**Background**

Integrators who build assay cells for drums of radioactive waste need a heavy six-axis industrial robot arm on its own pedestal, carrying a shielded gamma detector past the side and lid of each drum. The same arm, without the detector, is sold to other machine builders for handling work. We expect 300 arms a year, few of them with the detector. It is a mid-priced product: cost matters, but a stopped cell costs the customer more.

**Goals**

- Carry 220 kg, centred 250 mm in front of the tool flange.
- Reach 2.7 m from the vertical axis to the wrist centre.
- Serve drums all round the pedestal, with no blind sector.
- Turn the three main axes at 80°/s or more and the wrist axes at 115°/s or more.
- Let forearm and flange make at least five turns each way.
- Return to a taught point within 0.1 mm.
- Put at least 45 mm of lead round the sides of the detector crystal.
- Let the arm change the front collimator itself, at a rack.
- Keep every shield piece that people lift under 20 kg.

**Constraints**

- Tool face to ISO 9409-1-160-6-M10.
- The arm's mounting face lies 750 mm above the floor, a height set by the drum line.
- Footprint within 1.4 × 1.3 m. Arm, pedestal and detector together under 3,000 kg, for the hall crane.
- Supply 400 V three-phase, 8 kW on average.
- Arm protected to IP65, for indoor use with dust and wash-down.
- The bought detector has an end cap of 90 mm diameter and a nitrogen vessel of 216 mm diameter, 350 mm long. It brings its own battery-powered analyser with a wireless link.

# The design

**What the load does to the arm**

The payload's centre lies 230 + 250 = 480 mm beyond the wrist centre. At full reach that is 3.18 m from the vertical axis, so the payload alone tilts the base by 220 × 9.81 × 3.18 = 6.9 kN m. With the arm's own weight I estimate 16 kN m. The first reducer's bearings carry 20 kN m.

**Keeping the forearm's moment off the shoulder**

The obvious layout puts the elbow drive in the elbow. The shoulder then holds the payload at 2.78 m, which is 6,000 N m. The elbow's motor and reducer, 93 kg, add about 1,060 N m. That passes 7,000 N m before any casting is weighed.

I drive the elbow from the shoulder instead, through a 350 mm crank and a link parallel to the 1,175 mm lower arm. The payload now loads the shoulder only as a weight at the elbow: 220 × 9.81 × 1.175 = 2,540 N m. The forearm's moment goes through the link into the column.

The price is a limited fold. The controller keeps the elbow between 60° above and 71° below square, with buffers just beyond. At those ends the link's lever about the shoulder shrinks to 148 and 142 mm, so 4,570 N m of forearm moment pulls the link with 31 to 32 kN. Full reach lies at the first end: 2,701 mm.

**A bowed link and a column that closes its pull**

Link and crank hub share a plane. A straight link 80 mm wide would come within 148 − 40 = 108 mm of the shoulder axis, where the hub's radius is 138 mm. The link therefore bows rearward. At its worst section, about 108 × 36 mm, pull and bending together give some 35 MPa. Each eye runs on two taper bearings on a 30 mm pin of 42CrMo4, bent to about 175 MPa.

The column has a reducer in each cheek, with crank and lower arm between them. A cored tower under the far cheek, a cored beam behind the front wall and a thickened near wall carry the link's pull across. I estimate 110 MPa at the notches, still to be tested.

**Wrist motors behind the elbow**

Moving the motors of axes 5 and 6 to the wrist would shorten the gearing. But 24 kg moved from 0.27 m behind the elbow to 1.125 m in front adds 24 × 9.81 × 1.39 = 330 N m. Axis 3 would then stand at its full 4,900 N m, and cables would have to cross axis 4.

All three wrist motors sit behind the elbow. Axis 4 turns the forearm through a hollow reducer. Axis 5 runs through a 50 mm tube and axis 6 through a 20 mm shaft inside it, each to bevel gears in the wrist. No wire crosses axes 4 to 6, so both rolls turn 7.5 times each way. The detector runs on its own battery.

**Six drives against their loads**

Every reducer is a bought two-stage cycloidal unit whose main bearings carry the joint; at axis 5 a ball bearing supports the other side. Every motor has a brake and an absolute encoder. Motor torques are before losses.

- Axis 1: 40 N m × 178.8 = 7,150 N m, with the joint rated at 4,900. The inertia is about 3,600 kg m² at full reach, so 100°/s takes 1.3 s at rated torque and 0.5 s at the 2.5-fold peak.
- Axis 2: holds 6,770 N m of 7,000. The motor gives 8,800, and 3,300 rpm / 220 = 90°/s.
- Axis 3: holds 4,570 N m of 4,900. The motor gives 6,840, and it turns at 110°/s.
- Axes 4 and 5: the payload asks 220 × 9.81 × 0.48 = 1,036 N m, about 1,090 with the hand, of 1,230. Both turn at 130°/s.
- Axis 6: 710 N m holds the full payload 329 mm off the flange's axis, at 195°/s. That far off, axis 5 allows the payload's centre only about 200 mm in front of the flange.

The wrist is coupled, but only at shaft speed. With axes 4 and 5 both at full speed the tube turns at 1,777 rpm, against 1,810 available.

**A full turn, with a stop**

A fixed stop on the base would cost about 32° of travel: the column's lug and two buffers take 104 mm, and a 40 mm stop adds to that, at a radius of 259 mm. Instead, the buffers push a dog along two bars until it meets an ear. Axis 1 gets ±180° and stops about 2° later.

**Castings and pedestal at 300 a year**

The large links are hollow, with bosses and curved walls. At 300 a year sand casting repays its patterns, while welding each one from plate would cost more labour every time. They get 1.5° draft and 3 mm of stock on machined faces. Most are ductile iron. The forearm, 156 mm across with an 11 mm wall, sees about 72 MPa at axis 3's peak of 12,250 N m. Elbow housing and gear case are aluminium A356: iron is 2.6 times as dense, and each kilogram at the elbow costs axis 2 11.5 N m.

The pedestal is a box of 25 mm S235 plate between a 50 mm floor and a top faced to 46 mm after welding. Flat plates need no pattern. Gears are hobbed or milled from 16MnCr5 and case-hardened.

**Shield in liftable slices**

One lead sleeve round the detector would weigh about 39 kg. Three rings, each 48 mm long with 13.1 kg of lead in an aluminium jacket with a handle, slide onto two 22 mm rods. The collimator is a fourth slice on a bayonet. The arm presses it into the rack, where a peg pushes back the lock pin, and turns 8°.

**Cables, assembly and service**

Cables enter a closed box at the base's rear and cross axis 1 loose, with 1.25 m free, through an 88 mm bore. Those of the wrist motors then run up inside the lower arm, leave it through a window and loop past the elbow.

The turntable is bolted together from below, then set on the pedestal. Reducer 3 and crank follow, then reducer 2 and lower arm, each with its motor, whose brake keeps it still. The upper arm is built on the bench and pinned on, and the link closes the parallelogram. Harness, oil, grease and tool come last. Sliding couplings let wrist and motor 6 come off separately.

**Check against the brief**

- Payload 220 kg: met on holding torque, with the arm's weight as drawn. Axis 2 has 230 N m left, about 20 kg of extra equipment on the elbow at full reach. Heavy castings would use that up, so the first set must be weighed.
- Reach: met as drawn by only 0.8 mm, at 2,700.8 mm, with the elbow at its 60° limit. ISO 2768-m lets the forearm alone come out 0.8 mm short, so it must be drawn longer before release.
- All-round service: met, ±180°.
- Speeds: met, 90°/s at the slowest main axis (80 asked) and 130°/s at the slowest wrist axis (115 asked).
- Wrist turns: met, 7.5 each way for five.
- Repeatability of 0.1 mm: to be tested.
- Lead: met, 49.9 mm for 45.
- Detector: fits, with its 90 mm end cap in a 104 mm bore and its 216 × 350 mm vessel 54 mm clear of the rods.
- Collimator change by the arm: provided for, to be tested at the rack, which isn't in the model yet.
- Lifted pieces: met by estimate for each slice, about 16 kg of 20 for the heaviest. The stacked shield, nearly 70 kg, goes onto the carrier by hoist.
- Tool face: met, six M10 on a 160 mm circle, 100 mm pilot, 10 mm pin.
- Mounting height: met, 50 + 654 + 46 = 750 mm.
- Footprint: met, 1,260 × 1,120 mm within 1,400 × 1,300.
- Mass: met, about 1,220 + 1,240 + 115 = 2,575 kg for arm, pedestal and detector. As drawn the arm is about a tenth heavier than its 1,220 kg, which makes some 2,700 kg and still fits under 3,000.
- Supply: 400 V met. The 8 kW average is to be tested, since lifting the full load on axis 2 at top speed takes 6,770 × 1.57 = 10.6 kW for a moment.
- IP65: to be tested.
- Cost: not costed.
- Downtime: not shown. The lives of reducers, bearings and castings must be worked out over the cell's cycle.

Weak spots remain. Reducers of axis 1's 440 mm size are usually rated near 3,140 N m, so its maker must confirm 4,900. Full peak torque on axis 3 at the end of the fold would load the link with 86 kN, so the controller must cap it there. The bevels are straight, lapped in pairs, and will be louder than spiral ones.

design.py (build123d, millimetres) builds the pieces and their assembly, and ends with product, the parts list, where each made piece names the folder of its shop programs. Part 1 of 6:

FILE: design.py
"""Six-axis parallelogram robot, 220 kg and 2.7 m, on its pedestal, carrying a shielded gamma spectrometer."""
import math
from functools import cache
from typing import NamedTuple

from build123d import *


# ---------------------------------------------------------------- axes
PEDESTAL_HEIGHT = 750
SHOULDER_X, SHOULDER_Z = 400, 830
ARM_LENGTH = 1175
CRANK_RADIUS, CRANK_DROOP = 350, 5
FOREARM_Z = 250
WRIST_X = 1125.33
FLANGE_X = 230
POSE = {1: -28.5, 2: 57.5, 3: 90, 4: 16, 5: -93, 6: 0}
LIMITS = {1: (-180, 180), 2: (-75, 95), 3: (-80, 156), 4: (-2700, 2700), 5: (-125, 125), 6: (-2700, 2700)}
ELBOW_LIMITS = (-60, 71)  # axis 3 less axis 2, held by the controller so that the parallelogram never folds flat; buffers lie just beyond

# ---------------------------------------------------------------- shop standards
PITCH = {3: 0.5, 4: 0.7, 5: 0.8, 6: 1, 8: 1.25, 10: 1.5, 12: 1.75, 14: 1.5, 16: 2, 20: 1.5, 24: 3}  # M14 and M20 are the plugs' fine threads
CLEARANCE = {3: 3.4, 4: 4.5, 5: 5.5, 6: 6.6, 8: 9, 10: 11, 12: 13.5, 16: 17.5, 24: 26}
HEAD = {3: 5.5, 4: 7, 5: 8.5, 6: 10, 8: 13, 10: 16, 12: 18, 16: 24, 24: 36}
HEX_KEY = {3: 2.5, 4: 3, 5: 4, 6: 5, 8: 6, 10: 8, 12: 10, 16: 14, 24: 19}
SUNK_HEAD = 2.24  # ISO 10642, in thread diameters
STOCK = 3  # on the machined faces of castings
DRAFT = 1.5
LEAD_IN = 0.5
EDGE_BREAK, CAST_EDGE = 0.3, 1.5  # on cut edges and cast rims that a hand meets
RING_LEAD_IN = (2, 30)  # depth and angle, where an O-ring enters a bore
SLIP = 0.04  # off a spigot or shaft that slides into its bore
TIGHT = 0.012  # on the seat of a ball bearing's turning ring; the ring that stands still slides in its seat
CUP_TIGHT = 0.03  # the middle of N7, in the bore for a taper bearing's cup
TOOLING_HOLE = 6.6  # for the studs that hold a casting on the machine
FACE_CORD, FACE_RECESS = 2, (1.6, 2.6)  # O-rings under flanges, squeezed 20% in a recess of this depth and width
MODULE, BACKLASH = 2, 0.12  # all spur gears
MITRE_MODULE, MITRE_BACKLASH = 3, 0.08  # stub teeth, lapped in pairs; straight where a gear generator would cut spiral ones
SPLINE_MODULE, SPLINE_PLAY, SPLINE_RUN_OUT = 1, 0.04, 16  # 20 degree involute splines, centred on their flanks
SHIM = 0.5  # under each bevel pinion's holder; picked from 0.3 to 0.7 to set the mesh
CLOCK_PIN, GAUGE_HOLE = (8, 20), (6, 8)  # the dowel that clocks a flange; the reamed seats of the gauge that zeroes an axis
CIRCLIPS = {16: (15.2, 1, 2.2), 20: (19, 1.2, 2.6), 50: (47, 2, 5.1), 80: (76.5, 2.5, 7.4)}  # DIN 471: groove, thickness, width
BORE_CIRCLIPS = {32: (33.7, 1.2, 3.2), 42: (44.5, 1.75, 4.1)}  # DIN 472: groove, thickness, width
KEYS = {6: (6, 3.5), 8: (7, 4), 10: (8, 5)}  # DIN 6885, by width: height, depth in the shaft

X, Y, Z = Vector(1, 0, 0), Vector(0, 1, 0), Vector(0, 0, 1)
HOME, FLIP = Location(), Rot(180, 0, 0)
CUT, COMMON = Mode.SUBTRACT, Mode.INTERSECT


# ---------------------------------------------------------------- places
def toward(point, way, up=None):
    """A place at point whose z looks along way and whose y looks along up."""
    way = Vector(way).normalized()
    up = Vector(up) if up is not None else (Y if abs(way.Z) > 0.99 else Z)
    return Plane(Vector(point), x_dir=up.cross(way), z_dir=way).location


def lift(z):
    return Pos(0, 0, z)


def polar(radius, angle):
    return radius * math.cos(math.radians(angle)), radius * math.sin(math.radians(angle))


def circle_of(place, diameter, count, start=None):
    start = 180 / count if start is None else start
    return [place * Pos(*polar(diameter / 2, start + 360 * k / count)) for k in range(count)]


def spots(place, *points):
    return [place * Pos(*point) for point in points]


def grid(place, xs, ys):
    return [place * Pos(x, y) for x in xs for y in ys]


class Bolts(NamedTuple):
    """A screwed joint. Each seat lies where the thread starts and looks toward the head, which bears grip above it."""
    seats: list
    m: int
    length: int
    grip: float
    sunk: bool = False

    def at(self, place):
        return self._replace(seats=[place * seat for seat in self.seats])

    @property
    def heads(self):
        return [seat * lift(self.grip) for seat in self.seats]

    @property
    def thread(self):
        return math.ceil(self.length - self.grip + 1.6 * PITCH[self.m])


# ---------------------------------------------------------------- bought drive units, insides
class Reducer(NamedTuple):
    """A two-stage cycloidal reducer. Its output face is z = 0; the case's flange lies from near to far below it."""
    flange: int
    front: int
    spigot: int
    hub: int
    length: int
    near: int
    far: int
    sun: int
    hollow: int
    case_screws: tuple  # circle, count, thread, length, grip
    hub_screws: tuple
    ratio: int
    torque: int
    moment: int  # the tilting moment that its main bearings carry for life, N m
    kg: int
    through: bool = False  # bolted from the motor's side: the flange is tapped, and the hub's screws pass through the carrier's three posts

    @property
    def case_bolts(self):
        circle, count, *screw = self.case_screws
        return Bolts(circle_of(lift(-self.far) * (FLIP if self.through else HOME), circle, count), *screw)

    @property
    def hub_bolts(self):
        circle, count, *screw = self.hub_screws
        if self.through:
            return Bolts([Pos(*polar(circle / 2, post + angle)) * FLIP for post in POST_ANGLES for angle in POST_SCREWS], *screw)
        return Bolts(circle_of(HOME, circle, count), *screw)

    @property
    def hub_pin(self):
        return Pos(self.hub_screws[0] / 2, 0)


REDUCER = {
    1: Reducer(440, 394, 360, 320, 109, 38, 100, 136, 104, (416, 16, 12, 60, 44), (270, 12, 16, 60, 36), 36, 4900, 20000, 80),
    2: Reducer(395, 350, 350, 305, 165, 18, 60, 50, 0, (376, 16, 12, 100, 78.5), (250, 12, 16, 160, 125), 220, 7000, 15000, 102, through=True),
    3: Reducer(325, 280, 280, 240, 132, 33, 63, 50, 0, (302, 16, 12, 90, 73), (196, 12, 16, 65, 41), 171, 4900, 11000, 57),
    4: Reducer(300, 260, 260, 230, 90, 14, 38, 80, 67, (281, 16, 8, 30, 15), (204, 12, 12, 40, 20), 57, 1470, 5000, 26),
    5: Reducer(208, 170, 170, 146, 66, 11, 31, 26, 0, (190, 12, 8, 25, 11), (120, 10, 10, 30, 14), 81, 1230, 3400, 11),
    6: Reducer(194, 160, 160, 140, 58, 14, 36, 22, 0, (178, 12, 8, 25, 13), (120, 12, 8, 20, 9), 101, 780, 2100, 9),
}
REDUCER_NOSE, HUB_PILOT = 8, 4  # the hub stands this far out of the case, and enters its link this far
POST_ANGLES, POST_SCREWS = (60, 180, 300), (-24, -8, 8, 24)
REDUCER_LAYERS = {"hub": (0, 0.33), "disc": (0.34, 0.46), "hold": (0.6, 0.76), "spur": (0.78, 0.87), "plate": (0.89, 1), "bearing": (0.2, 0.62, 0.11)}


class Motor(NamedTuple):
    """A servo motor. Its flange face is z = 0, its shaft points to +z and its sockets lie toward -y."""
    flange: int
    plate: int
    width: int
    notch: int
    length: int
    spigot: int
    shaft: int
    reach: int
    key: int
    screws: tuple  # circle, thread, length
    torque: int
    rpm: int
    brake: int
    kg: int

    @property
    def bolts(self):
        circle, m, length = self.screws
        return Bolts(circle_of(HOME, circle, 4), m, length, self.plate)

    def socket(self, side):
        """The mouth of the power (1) or encoder (-1) socket."""
        return Pos(side * 21, -self.width / 2 - 20, 62 - self.length)


MAIN_MOTOR = Motor(192, 16, 188, 40, 308, 180, 32, 58, 10, (215, 12, 35), 40, 3300, 60, 36)  # IEC 60072 flange FF215
ROLL_MOTOR = Motor(142, 12, 132, 25, 240, 130, 20, 40, 6, (165, 10, 25), 12, 3500, 18, 14)  # flange FF165, with a shaft end to order
WRIST_MOTOR = ROLL_MOTOR._replace(length=205, torque=10, kg=12)
MOTOR_SPIGOT, MOTOR_SHOULDER = 5, 6
SUN_BOLT = Bolts([lift(MAIN_MOTOR.reach)], 12, 35, 14)  # draws the sun gear of axis 2 or 3 against the shoulder of its motor's shaft

# ---------------------------------------------------------------- pedestal, from the middle of its top face
TOP_THICK, FLOOR_THICK, WALL_THICK, RIB_THICK = 46, 50, 25, 20  # the top is cut from the floor's plate, and faced after welding
PLATE_CHAMFER = 1  # round the flame-cut top and floor
WALL_HEIGHT = PEDESTAL_HEIGHT - TOP_THICK - FLOOR_THICK
TOP_REAR, TOP_FRONT, TOP_SIDE, TOP_CORNER = -580, 462, 410, 185
WALL_REAR, WALL_FRONT, WALL_SIDE, WALL_CORNER = -520, 425, 360, 145  # inside faces
DUCT_FRONT, DUCT_SIDE, DUCT_THICK, DUCT_DROP = -445, 255, 3, 560
FLOOR_REAR, FLOOR_FRONT, FLOOR_SIDE = -640, 620, 560
RIB_X, GUSSET = (-255, 42), (200, 8)  # the gussets' width at the floor and at the top
ANCHORS = grid(HOME, (-560, -80, 400), (-490, 490)) + grid(HOME, (560,), (-250, 250))
DUCT_HALF, DUCT_OPENING = DUCT_SIDE + 28, (60, 200, -10, 170, 15)  # the cabinet's cables come up through the opening
DUCT_BOLTS = Bolts(grid(HOME, (-555, -470), (-DUCT_SIDE - 14, DUCT_SIDE + 14)), 4, 12, DUCT_THICK, True)

# ---------------------------------------------------------------- base, from the middle of its underside
FOOT_SPAN, FOOT_HEIGHT, FOOT_RADIUS = 310, 54, 42
FOOT_WASHER = (56, 25, 5)
FOOT_BOLTS = Bolts(grid(HOME, (-FOOT_SPAN, FOOT_SPAN), (-FOOT_SPAN, FOOT_SPAN)), 24, 100, FOOT_HEIGHT + FOOT_WASHER[2])
FOOT_PINS, FOOT_PIN = grid(HOME, (-252,), (-FOOT_SPAN, FOOT_SPAN)), (25, 80)
BASE_SEAT = 228
BASE_TOP = BASE_SEAT + HUB_PILOT
BASE_BELL = [(0, -STOCK), (349, -STOCK), (348, 24, 6), (337, 32, 10), (312, 186, 6), (268, 186, 4), (262, 205, 6), (212, 210, 8), (205, BASE_TOP, 3), (0, BASE_TOP)]
BASE_ROOM = [(0, -20), (322, -20), (295, 164, 20), (230, 164, 20), (190, 189, 20), (0, 189)]
RIM_TEETH, RIM_PITCH, RIM_TOP = 19, 15, 205
BOX_REAR, BOX_SIDE, BOX_TOP, BOX_LEAN, BOX_WALL = -430, 200, 240, 9.5, 18
# The connector box is a closed room, with a gasket under its plate and a transit round the cables. What comes down the cable tube drains under the bell's rim.
BOX_FRONT, BOX_FLOOR, RIM_RELIEF = -200, 20, 4  # front wall and floor
TRANSIT_AT, TRANSIT = toward((BOX_FRONT - BOX_WALL, -45, 82), -X), (75, 85, 40)  # hole, flange, length
POST_TOP = 348
POST_ROWS = [(190, -380, -252, 110), (236, -386, -258, 100), (277, -344, -264, 34), (297, -343, -291, 28), (POST_TOP, -342, -293, 26)]  # height, rear, front, side
POST_ROOM = [(160, -365, -290, 92), (214, -365, -304, 82), (262, -338, -316, 14)]
# The deck is padded from below where it runs into the post, so that post and stop ear are fed as they freeze: outline in x and z, half width
POST_FEED, POST_FEED_SIDE = [(-158, 191), (-209, 134), (-303, 194, 10), (-303, 222), (-270, 222), (-243, 198)], 95
# The column's buffers push a dog along two bars until it meets an ear, which lets axis 1 make a full turn and stops it 2 degrees later
LUG_ANGLE, DOG_SIZE, DOG_TRAVEL, STOP_BAR, STOP_EAR = -17, (36, 92, 40), 81, 20, (44, 61, 60)
DOG_AT, STOP_BARS = Rot(0, 0, LUG_ANGLE + 180) * toward((254, 0, 238), Y), grid(HOME, (0,), (16, 43))
EAR_FACE = DOG_TRAVEL + DOG_SIZE[2] / 2
BAR_FACE = toward((324, 0, 188), X)
BAR_SIZE = (200, 32, 6)
BAR_BOLTS = Bolts(grid(HOME, (-80, 80), (0,)), 6, 16, BAR_SIZE[2], True)
PANEL_SEAT = Pos(BOX_REAR, 0, 0) * Rot(0, BOX_LEAN, 0) * toward((-3, 0, 122), -X)
GASKET, GASKET_GAP = 2, 1.7
PANEL_FACE = PANEL_SEAT * lift(GASKET_GAP)
PANEL_SIZE, PANEL_WINDOW = (350, 200, 6), (306, 156)
PANEL_BOLTS = Bolts(grid(lift(-GASKET_GAP), (-164, -55, 55, 164), (-89, 89)) + grid(lift(-GASKET_GAP), (-164, 164), (0,)), 6, 20, PANEL_SIZE[2] + GASKET_GAP)
SOCKET_AT = {"power": Pos(45, -10), "signal": Pos(115, -10)}
SOCKET_CUTOUT = (36, 84)
SOCKET_BOLTS = Bolts(grid(lift(PANEL_SIZE[2]), (-16, 16), (-51.5, 51.5)), 4, 10, 4)  # heavy-duty housing, size 16 B
BOARD_SIZE, BOARD_STANDOFF = (120, 80, 1.6), 10
ENCODER_VOLTS, ENCODER_AMPS = 12, 0.1
BOARD_AT = Pos(-75, -20, -BOARD_STANDOFF) * FLIP
BOARD_HOLES = [(x, y) for x in (-55, 0, 55) for y in (-35, 35)]
INDEX_SIZE = (44, 28, 5)
INDEX_BOLTS = Bolts(grid(HOME, (-13, 13), (0,)), 5, 12, INDEX_SIZE[2])
BASE_INDEX = Pos(-318, 0, POST_TOP)
TUBE_FLANGE_Z, TUBE_TOP, TUBE_OD, TUBE_ID = 192, 418, 100, 88
SEAT_RING, DRAIN_X = 210, 96  # the oil of axis 1 drains from within the O-ring under its reducer
TUBE_BOLTS = Bolts(circle_of(FLIP, 122, 4), 6, 20, 8)
REDUCER_1_AT = toward((0, 0, BASE_SEAT), -Z)

# ---------------------------------------------------------------- column, from the same point, turned with axis 1
COLUMN_FOOT, COLUMN_FLOOR, COLUMN_RADIUS, COLUMN_WALL, COLUMN_SILL = 328, 402, 232, 22, 628
# height, front, x and y of the near side's bulge, near side, far side, corner radius
COLUMN_ROWS = [(362, 312, 130, -238, -200, 205, 90), (388, 366, 180, -250, -222, 228, 75), (425, 417, 220, -264, -240, 241, 62), (487, 481, 255, -277, -254, 249, 55),
               (550, 508, 275, -283, -258, 251, 52), (625, 520, 290, -288, -264, 253, 50), (720, 545, 300, -296, -280, 258, 50), (840, 572, 310, -304, -298, 266, 50)]
# The beaded rear edges of the walls: height, x, near side, far side
COLUMN_EDGE = [(345, -104, -204, 196), (410, -100, -211, 199), (465, -80, -219, 205), (520, -38, -230, 214), (590, 22, -244, 222), (735, 150, -272, 234), (835, 232, -280, 244)]
COLUMN_BEAD = (22, 40, 6)
# The link's pull, 31 kN with the rated load at full reach, closes through the column. A cored tower under the far cheek and a cored beam
# behind the front wall carry it; the crank swings between that beam and the thickened near wall. Sides in y, outlines in x and z
TOWER_SIDE, BEAM_SIDE, NEAR_WALL, CORE_WALL, CRADLE = 134, -92, -239, 18, (204, 248)
TOWER_OUTLINE = [(66, 380), (66, 628, 60), (222, 812), (640, 812), (640, 380)]
BEAM_OUTLINE = [(190, 380), (190, 560, 40), (420, 619, 100), (640, 619), (640, 380)]
LIFTING_BOSSES = [toward((217, -262, 382), -Y), toward((-118, -240, 362), -Y)]
NEAR_CHEEK, FAR_CHEEK = (-318, -230, 182), (188, 280.5, 205)  # y from, y to, radius
ADAPTER_THICK, ADAPTER_BORE = 35, 14  # each adapter centres on its reducer, which stands out of the cheek
SHOULDER = Pos(SHOULDER_X, 0, SHOULDER_Z)
REDUCER_2_AT, REDUCER_3_AT = toward((0, 128, 0), -Y), toward((0, -199, 0), Y)  # from the shoulder
ADAPTER_AT = {2: toward((0, FAR_CHEEK[1], 0), Y), 3: toward((0, NEAR_CHEEK[0], 0), -Y)}
ADAPTER_RADIUS = {2: 201, 3: 166}
ADAPTER_BOLTS = Bolts(circle_of(HOME, 384, 8, 0), 6, 25, ADAPTER_BORE, True)  # of axis 2
ADAPTER_PLUGS = grid(lift(ADAPTER_THICK), (0,), (-118, 118))
TEETH_1 = (31, 154)
MOTOR_1_ANGLE, MOTOR_1_Z, GEAR_1_Z = 150, 448, (350, 370)
MOTOR_1_AT = toward((*polar(sum(TEETH_1) * MODULE / 2, MOTOR_1_ANGLE), MOTOR_1_Z), -Z, (*polar(1, MOTOR_1_ANGLE - 90), 0))
CASE_1_AT = Rot(0, 0, MOTOR_1_ANGLE) * REDUCER_1_AT  # the pinion lies between two of the case's screws
COLUMN_LUG = Rot(0, 0, LUG_ANGLE) * Pos(259, 0, 326)
COLUMN_PLUG = Pos(20, 125, COLUMN_FLOOR - 1)
SHOULDER_STOPS = (113, -93)  # from the vertical

# ---------------------------------------------------------------- lower arm, from the shoulder, z along it
# height, rear, front, near side, far side
ARM_ROWS = [(40, -146, 166, -115, 120), (170, -134, 166, -115, 115), (320, -117, 164, -115, 111), (500, -102, 157, -115, 110), (680, -93, 147, -115, 110),
            (850, -89, 134, -115, 110), (975, -87, 117, -116, 111), (1080, -82, 92, -125, 117), (1175, -70, 66, -136, 123)]
ARM_WALL, ARM_CORNER, ARM_HUB, ARM_HUB_BACK, ARM_HEAD = 13, 30, 185, 82, (-141, 128, 75)
# The front and rear walls run on round the hub as two horns, which pass the arm's sideways bending into it: radius, outline in y and z
HORN_RADIUS, HORN_OUTLINE = 171, [(-90, ARM_ROWS[0][0]), (0, ARM_ROWS[0][0], 120), (80, -70), (80, 120), (-90, 120)]
ARM_INDEX = toward((0, 182, 238), Y, -Z)
ARM_WINDOW = toward((25, 110, 660), Y)  # the harness leaves here
ELBOW_BEARING, LINK_BEARING = (60, 110, 23.75, 19), (30, 55, 17, 13)  # 30212 and 32006: bore, outside, width, cup's width
ELBOW_SEAL, LINK_SEAL = (80, 110, 10), (40, 55, 5)
ELBOW_CUPS = [toward((0, -104.25, 0), -Y), toward((0, 91.25, 0), Y)]

# ---------------------------------------------------------------- crank and link
PIN_X, PIN_Z = polar(CRANK_RADIUS, 180 + CRANK_DROOP)
PIN = Pos(PIN_X, 0, PIN_Z)
FORK, FORK_SLOT, EYE_RADIUS = (-225, -119), (-202, -142), 45
LINK_MID, LINK_EYE, LINK_WEB, LINK_BELLY = -172, 54, 36, 56
LINK_OUTLINE = [(-40, 0), (-62, 88, 200), (-143, 355, 60), (-147, 675, 120), (-44, 1175), (42, 1175), (32, 1075, 300), (-4, 845, 200), (-4, 550, 200), (-22, 430, 100),
                (-22, 255, 40), (32, 98, 100), (41, 0)]
LINK_STEPS = [(-160, -160), (30, 350), (30, 405), (-160, 735)]  # the thick middle lies within these slanted lines
LINK_CUPS = [toward((0, LINK_MID + side * 4, 0), Y * side) for side in (-1, 1)]
LINK_PIN_AT = PIN * toward((0, FORK[0], 0), Y)
LINK_PIN, LINK_PIN_GROOVE = (40, 32, 97, 106), 36  # head's diameter, then where head, sleeve and pin end
PIN_LOCK = PIN * toward((-LINK_PIN_GROOVE / 2 - 25, -213.5, 0), -X)
CRANK_HUB, CRANK_SWEEP = 138, 400
CRANK_INDEX = toward((-212, FORK[0], 12), -Y)

# Polyurethane buffers: length, width, height.
BUFFER = {"Stop buffer": (50, 46, 32), "Link buffer": (130, 50, 24), "Pad buffer": (100, 24, 14)}
BUFFER_AT = {
    "column": [COLUMN_LUG * toward((0, side * 20, 0), Y * side) for side in (-1, 1)],
    "arm": [toward((side * 27, 155, 238), X * side, Y) for side in (-1, 1)],
    "arm pad": [Rot(0, ELBOW_LIMITS[1] + 1.5, 0) * toward((-318, -129, 44), -Z)],
    "crank": [toward((-240, -210, -92), -Z)],
    "link": [toward((-22, LINK_MID, 335), X, Y)],
}
# The crank's buffer lands flat on a pad inside the column's front wall, and has room for its stroke before crank or link can touch: degrees of axis 3
CRANK_LANDS, CRANK_OVERRUN = LIMITS[3][0] - 0.5, LIMITS[3][0] - 2.5
CRANK_PAD = SHOULDER * Rot(0, CRANK_LANDS, 0) * BUFFER_AT["crank"][0] * lift(BUFFER["Pad buffer"][2])

# ---------------------------------------------------------------- elbow, from its pivot, x along the forearm
BARREL = toward((0, 0, FOREARM_Z), X)  # on the forearm's axis: its x is the elbow's y, its y the elbow's z
BARREL_RADIUS, BARREL_ROOM, BARREL_FACE, CASE_FACE, CASE_FLANGE = 170, 150, 95, -95, 20
NEAR_EAR, FAR_EAR, EAR_RADIUS, EAR_LAND = (-252, -146), (133, 209), 80, 25
ELBOW_PIN_AT, ELBOW_CAP_AT = toward((0, FAR_EAR[1], 0), Y), toward((0, NEAR_EAR[0], 0), -Y)
ELBOW_PIN_BOLTS = Bolts(circle_of(HOME, 108, 6, 0), 8, 30, 14)
ELBOW_CAP_BOLTS = Bolts(circle_of(HOME, 128, 4), 4, 12, 6, True)
ACCESSORY_SIZE = (118, 48, 5)
ACCESSORY_AT = grid(lift(445), (8,), (-91, 91))
ACCESSORY_BOLTS = Bolts(grid(HOME, (-45, 45), (0,)), 6, 16, ACCESSORY_SIZE[2], True)
SEAL_PLATE = (324, 262, 3)
SEAL_PLATE_BOLTS = Bolts(circle_of(HOME, 312, 6), 4, 12, SEAL_PLATE[2], True)
ELBOW_PLUG = BARREL * Pos(-52, 138, -72) * FLIP
REDUCER_4_AT = lift(105)  # from BARREL, like all that follows
TEETH_4, TEETH_5, TRAIN_4_ANGLE, TRAIN_5_ANGLE = (72, 66, 30), (58, 50, 30), -21.5, 32  # wheel, idler, pinion
GEAR_WIDTH, GEAR_4_Z, GEAR_5_Z = 18, -119, -145
CASE_TOP, CASE_PADS, CASE_ROOF, CASE_WALL = -159, -165, -149, 9


def train(teeth, angle):
    """Where the idler and the pinion of a straight gear train lie."""
    wheel, idler, pinion = teeth
    return polar((wheel + idler) * MODULE / 2, angle), polar((wheel + 2 * idler + pinion) * MODULE / 2, angle)


(IDLER_4, PINION_4), (IDLER_5, PINION_5) = train(TEETH_4, TRAIN_4_ANGLE), train(TEETH_5, TRAIN_5_ANGLE)
CASE_OUTLINE = [(-101, -76, 14), (*PINION_4, 102), (272, 24, -20), (238, 161, 14), (92, 161, 14), (-101, 76, 14)]
BARREL_WELL = [(-80, -60, 20), (62, -96, 28), (10, 0, 135), (46, 108, 28), (-80, 60, 20)]  # where the case's flange alone is the barrel's rear wall
CASE_SCREWS = [(-100, -75), (-100, 75), (20, 128), (241, 164), (240, 8), (304, -86), (128, -147), (10, -110)]
CASE_BOLTS = Bolts([Pos(x, y, CASE_FACE) * FLIP for x, y in CASE_SCREWS], 6, 65, 55)
CASE_DOWELS = [Pos(-101, 0, CASE_FACE), Pos(218, -174, CASE_FACE)]
CASE_PLUG, CASE_PLUG_BOSS = Pos(100, -100, CASE_PADS) * FLIP, 36  # lets the old grease out
WRIST_MOTOR_AT = {4: Pos(*PINION_4, CASE_PADS), 5: Pos(*PINION_5, CASE_PADS) * Rot(0, 0, 90), 6: lift(CASE_PADS) * Rot(0, 0, -90)}
MOTOR_PAD = [(x * (WRIST_MOTOR.flange / 2 - 10), y * (WRIST_MOTOR.flange / 2 - 10), 12) for x, y in ((1, -1), (1, 1), (-1, 1), (-1, -1))]
IDLER_PAD = [(*IDLER_5, 18), (50, 50, 18)]  # it joins the pads of motors 5 and 6
CASE_PAD_OUTLINES, CASE_PAD_FOOT = [*((place, MOTOR_PAD) for place in WRIST_MOTOR_AT.values()), (lift(CASE_PADS), IDLER_PAD)], 8
IDLER_4_PIN, IDLER_5_PIN = Pos(*IDLER_4, CASE_FACE) * FLIP, Pos(*IDLER_5, -151)
IDLER_PILOT, IDLER_COLLAR = (16, 4), 9
IDLER_HUB = (51, 18)  # diameter and top of the rim that backs the circlip's groove
IDLER_BOLT = Bolts([lift(-IDLER_PILOT[1])], 8, 40, 30)
BALL_BEARING = {"6004": (20, 42, 12), "6804": (20, 32, 7), "61810": (50, 65, 7), "61812": (60, 78, 10), "61816": (80, 100, 10), "61910": (50, 72, 12)}

# ---------------------------------------------------------------- forearm and its shafts, z along the forearm
WRIST_JOINT = 225  # from the wrist centre back to the forearm's flange
FOREARM_START, FOREARM_END, FOREARM_RADIUS, FOREARM_WALL, WRIST_FLANGE = REDUCER_4_AT.position.Z - HUB_PILOT, WRIST_X - WRIST_JOINT, 78, 11, 118
WRIST_BOLTS = Bolts([Pos(*polar(100, middle + side * angle)) for middle in (0, 180) for side in (-1, 1) for angle in (18, 34, 50)], 10, 30, 15)
WRIST_FLATS, WRIST_DOWEL = (222, 194), Pos(100, 0, FOREARM_END)
QUILL_START, QUILL_SHOULDER, QUILL_END, QUILL_STEADY = -153, 132, 172, 161  # the last: where the inner shaft's bearing starts
SHAFT_D, QUILL_D, DRIVE_TUBE, SPLINE_SLEEVE = 20, 50, (50, 3), (58, 44, 56)  # the sleeve's diameter, and where its splines and its socket end
SHAFT_SPLINES, QUILL_SPLINES = 18, 47
DRIVE_TUBE_SPAN, INNER_SHAFT_SPAN = (177, 844), (-123, 808)
COUPLING, SPLINE_COUPLING = (32, 66), (28, 64)

# ---------------------------------------------------------------- wrist, from its centre
NECK, NEAR_SIDE, FAR_SIDE, NOSE = toward((0, 0, 0), -X), toward((0, 0, 0), -Y), toward((0, 0, 0), Y), toward((0, 0, 0), X)
NECK_RADIUS, WRIST_ROOM = 58, 45  # round the room the wall is thick enough to feed the far bearing's spigot
MITRE_5, MITRE_6, TEETH_6 = (28, 13), (16, 10), 29  # teeth and face width; teeth of the three spur gears
CROSS_X = 2 * TEETH_6 * MODULE
REDUCER_5_AT, REDUCER_6_AT = NEAR_SIDE * lift(135), NOSE * lift(212)
HOLDER_SEAT, HOLDER_SPAN, HOLDER_D = 213, (62, 230), (94, 140)
HOLDER_BOLTS = Bolts(circle_of(lift(HOLDER_SEAT), 116, 6), 6, 30, HOLDER_SPAN[1] - HOLDER_SEAT)
PINION_5_END, PINION_6_SHOULDER, PINION_6_END = 275, 279, 315
CROSS_SEAT, CROSS_SPAN, CROSS_D = 92, (36, 112), (56, 78)
CROSS_BOLTS = Bolts(circle_of(lift(CROSS_SEAT), 68, 4), 5, 16, 6)
GEAR_ARM, GEAR_FLOOR, GEAR_6_SPAN, GEAR_COVER_TOP = (68, 140), 109, (116, 132), 170
GEAR_ARM_OUTLINE = [(0, 0, 66), (142, -42, 28), (142, 42, 28)]
GEAR_COVER_BOLTS = Bolts([toward((x, GEAR_ARM[1], z), Y) for x, z in [(-58, 0), (-10, -57), (-10, 57), (76, -60), (76, 60), (156, -56), (156, 56)]], 5, 30, 22)
SIDE_PLATE, SIDE_COVER_THICK = (114, 161), 4
SIDE_OUTLINE = [(0, 0, 112), (146, -58, 14), (146, 58, 14)]
SIDE_BOLTS = Bolts(grid(lift(SIDE_PLATE[0]), (124, 146), (-34, 0, 34)), 12, 50, 32)
SIDE_DOWELS, SIDE_DOWEL = grid(lift(SIDE_PLATE[0]), (143,), (-57, 57)), (12, 40)  # they carry the torque of axis 5
SIDE_COVER_BOLTS = Bolts(spots(lift(SIDE_PLATE[1]), (-92, 0), (10, -92), (10, 92), (116, -62), (116, 62)), 4, 12, SIDE_COVER_THICK, True)
WRIST_INDEX, WRIST_INDEX_SIZE = toward((-182.5, 0, 83), (0.81, 0, 0.58)), (54, 22, 3)
WRIST_INDEX_BOLTS = Bolts(grid(HOME, (-18, 18), (0,)), 4, 12, WRIST_INDEX_SIZE[2], True)
PLUG_SIDE = Rot(-90, 0, 0)  # the wrist is greased from its far side, out of the hand's swing
WRIST_PLUG, HAND_PLUG = PLUG_SIDE * WRIST_INDEX, toward((139, 0, -80.5), (-35, 0, -36))
# ISO 9409-1-160-6-M10
ISO_OUTSIDE, ISO_PILOT, ISO_CIRCLE, ISO_PIN = 200, 100, 160, 10
ISO_BOLTS = Bolts(circle_of(HOME, ISO_CIRCLE, 6, 0), 10, 30, 16)
ISO_DOWEL = Pos(0, ISO_CIRCLE / 2)

# ---------------------------------------------------------------- tool, from the middle of its carrier; the detector looks along -y
TOOL_X, CARRIER_SIDE, CARRIER_THICK, CARRIER_BOTTOM = 215, 150, 70, -160
CARRIER_BOLTS = Bolts(grid(lift(TOOL_X - CARRIER_SIDE) * FLIP, (-20, 20), (-28, 28)), 12, 70, 48)  # from the flange
CARRIER_DOWELS = grid(lift(TOOL_X - CARRIER_SIDE), (0,), (-40, 40))
ROD_D, RODS, ROD_END, READER_ROD, READER_ROD_END = 22, [(-105, -138), (105, -138)], 510, (0, 190), -181
JACKET_LENGTH, JACKET_RADIUS, LEAD_RADIUS, LEAD_WALL, JACKET_BOSS = 48, 110, 102, 50, 23
SHIELD_FRONT = -CARRIER_THICK / 2 - 3 * JACKET_LENGTH
BAYONET_PLATE, BAYONET_RING, BAYONET_TURN = (320, 6), (300, 25), 8
STUD_RADIUS, STUD_ANGLES = 136, (-22, 0, 22, 44, 136, 158, 180, 202)
STUD_BOLTS = Bolts([Pos(*polar(STUD_RADIUS, angle)) for angle in STUD_ANGLES], 6, 25, 16)
RING_BOLTS = Bolts([Pos(*polar(131, angle)) for angle in (90, -42, 222)], 8, 25, 13)
ROD_BOLTS = Bolts(spots(HOME, *RODS), 8, 25, BAYONET_PLATE[1], True)
TIE_D, TIES = 12, [(-42, 136), (42, 136)]  # tie rods, through the jackets' handles
TIE_FRONT_BOLTS = Bolts(spots(HOME, *TIES), 6, 16, BAYONET_PLATE[1], True)
TIE_REAR_BOLTS = Bolts([seat * FLIP for seat in spots(lift(CARRIER_THICK), *TIES)], 6, 80, CARRIER_THICK)
DETENT, DETENT_HOLE, DETENT_LIFT = Pos(54, 112), 3.7, 0.95  # the ball bears on the hole's rim at 35 degrees
BAYONET_PLAY = 0.25
LOCK, LOCK_PIN, LOCK_LIFT = Pos(-54, 112), 5, 5  # a sprung pin locks the bayonet, until a peg of the changing rack pushes it back through the ring
KEEPER_SIZE, KEEPER_AT = (32, 14, 3), [Rot(0, 0, angle) * Pos(110, 0) for angle in (50, 130, 234, 306)]  # they reach over the collimator's lead
KEEPER_BOLT = Bolts([Pos(9, 0)], 5, 12, KEEPER_SIZE[2])
VESSEL_RADIUS, VESSEL_SPAN, HANDLE_Z = 108, (109, 459), 155
BLOCK_LENGTH, BLOCK_TOP, BLOCK_SIDE, BLOCK_CORNER, BLOCK_SCREW_X = 30, 24, 17, 3, -26
BLOCK_BOLT = Bolts([toward((BLOCK_SCREW_X, BLOCK_TOP, 0), -Y)], 6, 50, BLOCK_TOP + 18)
BLOCK_Y = {"collar": (CARRIER_THICK / 2 + BLOCK_LENGTH / 2,), "cryostat": (177, 408), "tray": (325, 490)}
TRAY_THICK, TRAY_SPAN, TRAY_BOTTOM, TRAY_HEIGHT = 3, (262, 536), -245, 87
TRAY_BOLT = Bolts([toward((BLOCK_SIDE, 17, 0), X)], 5, 12, TRAY_THICK)
TRAY_AT = Pos(0, sum(TRAY_SPAN) / 2, TRAY_BOTTOM)
TRAY_HALF, TRAY_LENGTH, TRAY_EARS = RODS[1][0] + BLOCK_SIDE, TRAY_SPAN[1] - TRAY_SPAN[0], [y - TRAY_AT.position.Y for y in BLOCK_Y["tray"]]
TRAY_HOLE, TRAY_HOLE_Z = 6, RODS[1][1] + TRAY_BOLT.seats[0].position.Y - TRAY_BOTTOM
TRAY_TIE, TRAY_TIES = 5, [(y, z) for y in (-112, 112) for z in (22, 74)]  # holes for straps
ANALYSER_BOLTS = Bolts(grid(lift(TRAY_THICK) * FLIP, (-90, 90), (-100, 100)), 5, 12, TRAY_THICK)
FILL_X, FILL_Y, BEAM_THICK = 175, 78, 16
BEAM_BOLTS = Bolts(grid(lift(BEAM_THICK) * FLIP, (-60, 60), (-20,)), 8, 30, BEAM_THICK)
MOUNT, MOUNT_CIRCLE, FILL_PLATE = (22, 20), 58, 6
FILL_HOSE = [(175, 78, -106), (175, 78, -84), (175, 102, -33), (175, 148, -25), (172, 243, -57), (168, 358, -92), (160, 460, -90), (145, 540, -54), (112, 586, 2),
             (80, 582, 60), (50, 548, 84), (40, 510, 88), (40, 490, 88)]
VENT_HOSE = [(-x, y + 28 * (y > 520), z) for x, y, z in FILL_HOSE]
HOSE_D, HOSE_BORE = 30, 12

# ---------------------------------------------------------------- gauge seats, on each link toward the axis before it and the one after it
GAUGE_AT = {
    "base": [toward((POST_ROWS[-1][1] - 1, 0, 325), -X)],
    "column": [toward((-COLUMN_RADIUS, 0, 360), -X), SHOULDER * Pos(0, 235, FAR_CHEEK[2]), SHOULDER * Pos(12, -253, 196)],
    "lower arm": [Pos(0, 160, 272)],
    "crank": [toward((-394, -213.5, 8), -X)],
    "elbow": [Pos(60, 0, FOREARM_Z + BARREL_RADIUS)],
    "forearm": [toward((0, 160, 111), Y)],
    "wrist": [Pos(0, -90, 104)],
    "side plate": [toward((0, 113, 146), Y)],
    "hand": [Pos(168, 0, 97)],
    "flange": [toward((0, ISO_OUTSIDE / 2, -10), Y)],
}

# ---------------------------------------------------------------- harness clips; the bundle runs along each place's y
BRACKET_THICK, BRACKET_WIDTH, BRACKET_FOOT, BRACKET_HEIGHT = 6, 80, 55, 210
BRACKET_AT = Pos(70, 0, COLUMN_FLOOR)
BRACKET_BOLTS = Bolts(grid(HOME, (38,), (-20, 20)), 8, 20, BRACKET_THICK)
CLIP_BAND, CLIP_WIDTH = 2.5, 16
MAIN_BUNDLE, WRIST_BUNDLE, MOTOR_BUNDLE = 35, 22, 18
CLIPS = {  # name: bundle's diameter, place on its link
    "column": (MAIN_BUNDLE, BRACKET_AT * toward((0, 0, BRACKET_HEIGHT - 18), -X, -Z)),
    "floor": (MOTOR_BUNDLE, toward((45, -115, COLUMN_FLOOR), Z, (-1, -1, 0))),
    "near": (MOTOR_BUNDLE, toward((102, -272, 700), (-1, 0, 1), (1, 0, 1))),
    "far": (MOTOR_BUNDLE, toward((102, 240, 700), (-1, 0, 1), (-1, 0, -1))),
    "hub": (WRIST_BUNDLE, toward((0, 28, 60), -Y, Z)),
    "arm": (WRIST_BUNDLE, toward((25, 135, 860), Y, Z)),
    "elbow": (WRIST_BUNDLE, toward((10, 215, 135), Y, Z)),
}
EARTH_AT = {"base": toward((BOX_FRONT - BOX_WALL - 12, -135, 60), -X, Z), "lower arm": toward((-50, 118, 930), Y, X)}  # the wire leaves along y
EARTH_BOLT = Bolts([HOME], 6, 10, 1)


def clip_bolt(name):
    d, place = CLIPS[name]
    return Bolts([place * Pos(-d / 2 - 9, 0)], 6, 10, CLIP_BAND)


def buffer_bolts(kind):
    length, _, height = BUFFER[kind]
    return Bolts(grid(HOME, (-0.28 * length, 0.28 * length), (0,)), 6, 16, 4, True)  # flush with the buffer's steel plate


# ================================================================ sketches
def outline(*corners):
    """A face through corners (x, y), or (x, y, radius) where the corner is rounded."""
    ends = []
    for before, corner, after in zip(corners[-1:] + corners[:-1], corners, corners[1:] + corners[:1]):
        here = Vector(*corner[:2])
        if len(corner) < 3:
            ends.append((here,))
            continue
        back, on = (Vector(*before[:2]) - here).normalized(), (Vector(*after[:2]) - here).normalized()
        half, radius = math.acos(back.dot(on)) / 2, corner[2]
        reach = radius / math.tan(half)
        ends.append((here + back * reach, here + (back + on).normalized() * (radius / math.sin(half) - radius), here + on * reach))
    return joined(ends)


def wrapped(*circles):
    """A face drawn anticlockwise round circles (x, y, radius), like a belt; a negative radius is a hollow."""
    normals = []
    for (x0, y0, r0), (x1, y1, r1) in zip(circles, circles[1:] + circles[:1]):
        normals.append(math.degrees(math.atan2(y1 - y0, x1 - x0) - math.acos((r0 - r1) / math.hypot(x1 - x0, y1 - y0))))
    ends = []
    for (x, y, radius), start, end in zip(circles, normals[-1:] + normals[:-1], normals):
        turn = (end - start) % 360 if radius > 0 else -((start - end) % 360)
        ends.append([Vector(x, y) + Vector(*polar(radius, start + turn * share)) for share in (0, 0.5, 1)])
    return joined(ends)


def joined(ends):
    """A face from corners (one point) and arcs (three points), with straight lines between them."""
    edges = []
    for this, following in zip(ends, ends[1:] + ends[:1]):
        if len(this) == 3:
            edges.append(Edge.make_three_point_arc(*this))
        if (this[-1] - following[0]).length > 1e-6:
            edges.append(Edge.make_line(this[-1], following[0]))
    return Face(Wire(edges))


def grown(circles, by):
    return wrapped(*[(x, y, radius + by) for x, y, radius in circles])


def shrunk(face, by):
    return Face(face.outer_wire().offset_2d(-by))


def oblong(x0, x1, y0, y1, radius=0):
    return outline(*[(x, y, radius) if radius else (x, y) for x, y in ((x0, y0), (x1, y0), (x1, y1), (x0, y1))])


def centred(width, height, radius=0):
    return oblong(-width / 2, width / 2, -height / 2, height / 2, radius)


def disc(diameter, x=0, y=0):
    return Pos(x, y) * Face(Wire.make_circle(diameter / 2))


def both_sides(*corners):
    """The corners of the right half, followed by their mirror images."""
    return outline(*corners, *[(-x, *rest) for x, *rest in reversed(corners)])


def flank_angle(teeth, module, backlash, radius):
    """Half the angle that a 20 degree involute tooth takes up at a radius."""
    pitch, pressure = teeth * module / 2, math.radians(20)
    there = math.acos(min(pitch * math.cos(pressure) / radius, 1))
    return math.degrees((math.pi * module / 2 - backlash) / (2 * pitch) + math.tan(pressure) - pressure - math.tan(there) + there)


def spur_outline(teeth, module, backlash, addendum=1):
    """Involute teeth; the first is centred on +x."""
    pitch = teeth * module / 2
    root, tip = pitch - 1.25 * module, pitch + addendum * module
    start = max(root, pitch * math.cos(math.radians(20)))
    flank = [(radius, flank_angle(teeth, module, backlash, radius)) for radius in (start, (start + pitch) / 2 + 0.3 * module, tip)]
    ends = []
    for k in range(teeth):
        middle = 360 * k / teeth
        rising, falling = ([Vector(*polar(radius, middle + side * half)) for radius, half in flank] for side in (-1, 1))
        ends += [(Vector(*polar(root, middle - flank[0][1])),), rising, falling[::-1], (Vector(*polar(root, middle + flank[0][1])),)]
    return joined(ends)


def mitre_gap(teeth):
    """One flank of a mitre gear's tooth space at the heel: (half width, height over the pitch cone), from the root up."""
    virtual = teeth * math.sqrt(2)
    pitch = virtual * MITRE_MODULE / 2
    points = [polar(radius, 180 / virtual - flank_angle(virtual, MITRE_MODULE, MITRE_BACKLASH, radius)) for radius in (pitch + MITRE_MODULE * h for h in (-1.05, -0.55, 0, 0.5, 1.1))]
    return [(across, along - pitch) for along, across in points]


def mitre_head(teeth, face):
    """The turned outline of a mitre gear's toothed rim, from the toe's root round to the heel's tip; the cones meet at the origin."""
    cone = teeth * MITRE_MODULE / math.sqrt(2)
    toe, top, root = 1 - face / cone, 0.8 * MITRE_MODULE, -1.3 * MITRE_MODULE
    return [(share * (cone + h) / math.sqrt(2), share * (cone - h) / math.sqrt(2)) for share, h in ((toe, root), (toe, top), (1, top))]


# ================================================================ features, each added to the part being built
MACHINED = []  # the cut features of the pieces built so far, for their programs


def slab(place, face, z0, z1, mode=Mode.ADD, edge=0):
    """A sketch extruded from z0 to z1 of a place, with its rims rounded by edge."""
    solid = Solid.extrude(lift(z0) * face, (0, 0, z1 - z0))
    if edge:
        solid = solid.fillet(edge, [e for e in solid.edges() if e.bounding_box().size.Z < 1e-3])
    add(place * solid, mode=mode)


def lofted(place, sections, mode=Mode.ADD, ruled=True):
    """A loft through sections (z, sketch)."""
    add(place * Solid.make_loft([(lift(z) * face).outer_wire() for z, face in sections], ruled), mode=mode)


def drafted(place, circles, z0, z1, by=0, mode=Mode.ADD):
    """A wrapped outline that narrows from z0 to z1 by the foundry's draft."""
    lofted(place, [(z0, grown(circles, by)), (z1, grown(circles, by - abs(z1 - z0) * math.tan(math.radians(DRAFT))))], mode)


def revolved(place, corners, mode=Mode.ADD):
    """An outline of corners (radius, z) revolved about a place's z."""
    add(place * Solid.revolve(Plane.XZ * outline(*corners), 360, Axis.Z), mode=mode)


def boss(place, diameter, z0, z1, mode=Mode.ADD, draft=0):
    revolved(place, [(0, z0), (diameter / 2, z0), (diameter / 2 - abs(z1 - z0) * math.tan(math.radians(draft)), z1), (0, z1)], mode)


def sleeve(bore, outside, z0, z1, mode=Mode.ADD):
    revolved(HOME, [(bore / 2, z0), (outside / 2, z0), (outside / 2, z1), (bore / 2, z1)], mode)


def stepped(z, *steps, inside=False):
    """Corners of a turned outline from z upward through steps (diameter, z where it ends), with a lead-in on each exposed corner."""
    corners, sign = [], -1 if inside else 1
    sizes = [None, *(diameter for diameter, _ in steps), None]
    for before, (diameter, end), after in zip(sizes, steps, sizes[2:]):
        radius = diameter / 2
        first, last = (diameter > 0 and (other is None or sign * (diameter - other) > 3.8) for other in (before, after))
        corners += [(radius - sign * LEAD_IN, z), (radius, z + LEAD_IN)] if first else [(radius, z)]
        corners += [(radius, end - LEAD_IN), (radius - sign * LEAD_IN, end)] if last else [(radius, end)]
        z = end
    return corners


def seal_nose(corners, length):
    """A stepped outline that ends in a 15 degree cone, on which a seal's lip climbs."""
    radius, end = corners[-2][0], corners[-1][1]
    return [*corners[:-2], (radius, end - length), (radius - length * math.tan(math.radians(15)), end)]


def turned(outside, inside=None):
    """The body of a turned piece, from its outer and inner outlines, both rising in z."""
    inside = inside or [(0, outside[0][1]), (0, outside[-1][1])]
    MACHINED.append({"kind": "turned", "outside": outside, "inside": inside})
    revolved(HOME, outside + inside[::-1])


def groove(shaft, floor, z0, z1):
    MACHINED.append({"kind": "groove", "shaft": shaft, "floor": floor, "from": z0, "to": z1})
    sleeve(floor, shaft + 1, z0, z1, CUT)


def circlip_groove(shaft, z):
    floor, thick, _ = CIRCLIPS[shaft]
    groove(shaft, floor, z, z + thick + 0.1)


def bore_circlip_groove(bore, z):
    floor, thick, _ = BORE_CIRCLIPS[bore]
    MACHINED.append({"kind": "inner groove", "bore": bore, "floor": floor, "from": z, "to": z + thick + 0.1})
    sleeve(bore - 1, floor, z, z + thick + 0.1, CUT)

def pocket(places, diameter, height, open_to=0, fit=False, ring=False):
    """Round milled seats whose floors lie at places. Within open_to the casting is already hollow. A fit gets a lead-in at height, a long one for an O-ring."""
    radius, (deep, angle) = diameter / 2, RING_LEAD_IN if ring else (LEAD_IN, 45)
    rim = [(radius, height - deep), (radius + deep * math.tan(math.radians(angle)), height)] if fit else [(radius, height)]
    cutter = Solid.revolve(Plane.XZ * outline((0, 0), (radius, 0), *rim, (0, height)), 360, Axis.Z)
    places = places if isinstance(places, list) else [places]
    MACHINED.append({"kind": "pocket", "places": places, "d": diameter, "height": height, "open": open_to, "fit": fit, "lead-in": (deep, angle)})
    add([place * cutter for place in places], mode=CUT)


def ring_recess(face, bore, open_to):
    """The recess in a face for an O-ring of that bore."""
    depth, width = FACE_RECESS
    pocket(face * lift(-depth), bore + 2 * width, depth, open_to)


def sealed_bore(face, diameter, depth, open_to=0):
    """A spigot's bore, with a recess at its mouth for the O-ring that the mating flange squeezes."""
    ring_recess(face, round(diameter), open_to)
    pocket(face * lift(-depth), diameter, depth - FACE_RECESS[0], open_to, fit=True)


def milled(place, face, height):
    """A milled flat or recess whose floor lies at place."""
    MACHINED.append({"kind": "flat", "places": [place], "face": face, "height": height})
    slab(place, face, 0, height, CUT)


GAUGED = 5  # a fitting bore is measured this far below its mouth


def drilled(places, diameter, depth, ream=False, sink=0, tap=0, thread=0, gauged=GAUGED):
    """Drilled holes that end in the drill's point, and may be reamed, countersunk or tapped."""
    radius = diameter / 2
    mouth = [(tap / 2, 0), (tap / 2, -thread), (radius, -thread)] if tap else [(sink / 2, 0), (radius, radius - sink / 2)] if sink else [(radius, 0)]
    cutter = Solid.revolve(Plane.XZ * outline((0, 0), *mouth, (radius, -depth), (0, -depth - 0.6 * radius)), 360, Axis.Z)
    MACHINED.append({"kind": "hole", "places": places, "d": diameter, "depth": depth, "ream": ream, "sink": sink, "tap": tap, "thread": thread, "gauged": gauged})
    add([place * cutter for place in places], mode=CUT)


def pin_holes(places, depth=CLOCK_PIN[1] / 2 + 2):
    drilled(places, CLOCK_PIN[0], depth, ream=True)


def gauge_holes(*places):
    """Each has its mate on the next link; a gauge with two pins enters both when the axis is at zero."""
    for place in places:
        drilled([place], *GAUGE_HOLE, ream=True)


def hub_seat(axis, hub, open_to=0):
    """The pilot bore and the dowel's hole by which a link sits on a reducer's hub."""
    pocket(hub * FLIP, REDUCER[axis].hub, HUB_PILOT, open_to, fit=True)
    pin_holes([hub * REDUCER[axis].hub_pin * FLIP])


def tooling_holes(places, depth):
    drilled(places, TOOLING_HOLE, depth)
    MACHINED[-1]["kind"] = "stud hole"


def threaded(places, m, thread):
    drilled(places, round(m - PITCH[m] + 0.001, 1), thread + 2 * PITCH[m], tap=m, thread=thread)


def tapped(bolts, through=0):
    threaded(bolts.seats, bolts.m, through + 2 * PITCH[bolts.m] if through else bolts.thread)


def cleared(bolts, counterbore=0):
    """Clearance holes for the screws of a joint, under a spot face or counterbore of that depth."""
    if counterbore:
        pocket(bolts.heads, math.ceil(SUNK_HEAD * bolts.m) if bolts.sunk else HEAD[bolts.m] + 2, counterbore)
    drilled(bolts.heads, CLEARANCE[bolts.m], bolts.grip + 1, sink=round(SUNK_HEAD * bolts.m, 2) * bolts.sunk)


def key_place(shaft, width, z):
    """The floor of a keyseat on the +x side of a shaft; its own x runs along the shaft."""
    return toward((shaft / 2 - KEYS[width][1], 0, z), X, Y)


def key_outline(width, length):
    return wrapped(((width - length) / 2, 0, width / 2), ((length - width) / 2, 0, width / 2))


def keyseat(shaft, width, length, z):
    MACHINED.append({"kind": "slot", "places": [key_place(shaft, width, z)], "width": width, "length": length, "height": KEYS[width][1]})
    slab(key_place(shaft, width, z), key_outline(width, length), 0, KEYS[width][1] + 0.2, CUT)


def keyway(bore, width, z0, z1):
    top = bore / 2 + KEYS[width][0] - KEYS[width][1] + 0.3
    MACHINED.append({"kind": "keyway", "width": width, "top": top, "from": z0, "to": z1})
    slab(HOME, oblong(0, top, -width / 2, width / 2), z0, z1, CUT)


def tip_diameter(teeth):
    return (teeth + 2) * MODULE


def spur_teeth(teeth, z0, z1, module=MODULE, backlash=BACKLASH):
    MACHINED.append({"kind": "spur", "teeth": teeth, "module": module, "backlash": backlash, "from": z0, "to": z1})
    slab(HOME, Face(Wire.make_circle((teeth + 2) * module / 2 + 2), [spur_outline(teeth, module, backlash).outer_wire()]), z0, z1, CUT)


def spline_tip(teeth):
    return (teeth + 2) * SPLINE_MODULE - 0.3


def spline_bore(teeth):
    return (teeth - 2) * SPLINE_MODULE


def splined_end(teeth, shoulder, end):
    """The splines on a shaft's upper end, above a neck in which the hob runs out."""
    groove(spline_tip(teeth), spline_bore(teeth) - 1, shoulder, shoulder + SPLINE_RUN_OUT)
    spur_teeth(teeth, shoulder + SPLINE_RUN_OUT, end, SPLINE_MODULE, SPLINE_PLAY)


def splined_bore(teeth, z0, z1):
    face = spur_outline(teeth, SPLINE_MODULE, 0, 1.1)
    MACHINED.append({"kind": "spline", "face": face, "from": z0, "to": z1})
    slab(HOME, face, z0, z1, CUT)


def spline_mouth(teeth, z, inward):
    """The funnel that leads a shaft into a splined bore."""
    return [(spline_bore(teeth) / 2 + 2.5, z), (spline_bore(teeth) / 2, z + 2.5 * inward)][::inward]


def mitre_teeth(teeth, face):
    """Straight bevel teeth: each space runs toward the cones' apex. The first tooth is centred on +x."""
    MACHINED.append({"kind": "mitre", "teeth": teeth, "face": face})
    cone, flank = teeth * MITRE_MODULE / math.sqrt(2), mitre_gap(teeth)
    sections = [lift(cone * share) * both_sides(*[(w * share, h * share) for w, h in flank]) for share in (1 - (face + 2) / cone, 1 + 7 / cone)]
    space = toward((0, 0, 0), (1, 0, 1), (1, 0, -1)) * Solid.make_loft([section.outer_wire() for section in sections], True)
    add([Rot(0, 0, 360 * (k + 0.5) / teeth) * space for k in range(teeth)], mode=CUT)


# ================================================================ pedestal
def cut_plate(face, thickness):
    with BuildPart() as plate:
        extrude(face, thickness, dir=Z)
    return plate.part


def wall_plate(face, thickness, free=lambda middle: middle.Z > 0):
    """A plate that stands between floor and top. Of its upright edges, the free ones are broken with a hand grinder."""
    with BuildPart() as plate:
        extrude(face, thickness, dir=Z)
        upright = plate.edges().filter_by(lambda edge: edge.bounding_box().size.Y > WALL_HEIGHT / 2)
        chamfer(upright.filter_by(lambda edge: free(edge.center())), EDGE_BREAK)
    return plate.part


def chamfered_rims(plate, face, thickness):
    """A plate's upper rim is chamfered; the lower one, to which the gussets reach, is only broken."""
    for side, z, turn, size in ((-1, thickness, HOME, PLATE_CHAMFER), (0, 0, FLIP, EDGE_BREAK)):
        MACHINED.append({"kind": "edge", "places": [lift(z) * turn], "face": turn * face, "size": size})
        chamfer(plate.faces().filter_by(Plane.XY).sort_by(Axis.Z)[side].outer_wire().edges(), size)


def pedestal_top_outline():
    half = [(TOP_FRONT, TOP_SIDE - TOP_CORNER, 20), (TOP_FRONT - TOP_CORNER, TOP_SIDE, 20), (TOP_REAR, TOP_SIDE, 15), (TOP_REAR, DUCT_SIDE), (DUCT_FRONT, DUCT_SIDE, 25)]
    return outline(*half, *[(x, -y, *r) for x, y, *r in reversed(half)])


def pedestal_floor_outline():
    return oblong(FLOOR_REAR, FLOOR_FRONT, -FLOOR_SIDE, FLOOR_SIDE, 40)


def make_pedestal_top():
    with BuildPart() as top:
        extrude(pedestal_top_outline(), FLOOR_THICK, dir=Z)
        milled(lift(TOP_THICK), oblong(TOP_REAR - 5, TOP_FRONT + 5, -TOP_SIDE - 5, TOP_SIDE + 5), FLOOR_THICK - TOP_THICK)
        chamfered_rims(top, pedestal_top_outline(), TOP_THICK)
        tapped(FOOT_BOLTS.at(lift(TOP_THICK)), TOP_THICK)
        drilled([lift(TOP_THICK) * pin for pin in FOOT_PINS], FOOT_PIN[0], FOOT_PIN[1] - FOOT_HEIGHT + 3, ream=True)
        tapped(DUCT_BOLTS.at(lift(TOP_THICK)))
    return top.part


def make_pedestal_floor():
    with BuildPart() as floor:
        extrude(pedestal_floor_outline(), FLOOR_THICK, dir=Z)
        chamfered_rims(floor, pedestal_floor_outline(), FLOOR_THICK)
        drilled([lift(FLOOR_THICK) * anchor for anchor in ANCHORS], CLEARANCE[24], FLOOR_THICK + 1)
    return floor.part


def pedestal_side_outline():
    return oblong(WALL_REAR, WALL_FRONT - WALL_CORNER, 0, WALL_HEIGHT)


def make_pedestal_side():
    return wall_plate(pedestal_side_outline(), WALL_THICK, lambda middle: True)


def make_pedestal_front():
    return wall_plate(centred(2 * (WALL_SIDE - WALL_CORNER), WALL_HEIGHT), WALL_THICK)


def make_pedestal_corner():
    return wall_plate(centred(WALL_CORNER * math.sqrt(2), WALL_HEIGHT), WALL_THICK)


def make_pedestal_rear():
    with BuildPart() as rear:
        with BuildSketch():
            Rectangle(2 * WALL_SIDE, WALL_HEIGHT)
            Circle(60, mode=CUT)  # vent
        extrude(amount=WALL_THICK)
    return rear.part


def make_pedestal_rib():
    return cut_plate(centred(RIB_THICK, WALL_HEIGHT), RIB_THICK)


def pedestal_gusset_outline():
    return outline((0, 0), (GUSSET[0], 0), (GUSSET[0], RIB_THICK), (GUSSET[1], WALL_HEIGHT), (0, WALL_HEIGHT))


def make_pedestal_gusset():
    return wall_plate(pedestal_gusset_outline(), RIB_THICK, lambda middle: middle.X > GUSSET[1])


def bent_angle(foot, height, thick):
    """Section of a sheet whose foot runs along +x and whose leg rises at x = 0, bent at a radius of one and a half thicknesses."""
    return outline((foot, 0), (foot, thick), (thick, thick, 1.5 * thick), (thick, height), (0, height), (0, 0, 2.5 * thick))


DUCT_AT = Pos(TOP_REAR - 2.5 * DUCT_THICK, 0, DUCT_THICK) * FLIP


def make_duct_cover():
    with BuildPart() as cover:
        slab(NEAR_SIDE, bent_angle(DUCT_FRONT - TOP_REAR, DUCT_DROP, DUCT_THICK), -DUCT_HALF, DUCT_HALF)
        cut_faces = cover.faces().filter_by(Plane.XZ) + [cover.faces().sort_by(axis)[-1] for axis in (Axis.X, Axis.Z)]
        chamfer(cut_faces.edges().filter_by(lambda edge: edge.length > 2 * DUCT_THICK), EDGE_BREAK)
        slab(HOME, oblong(*DUCT_OPENING), 0, DUCT_THICK, CUT)
        cleared(DUCT_BOLTS.at(DUCT_AT.inverse()))
    return cover.part
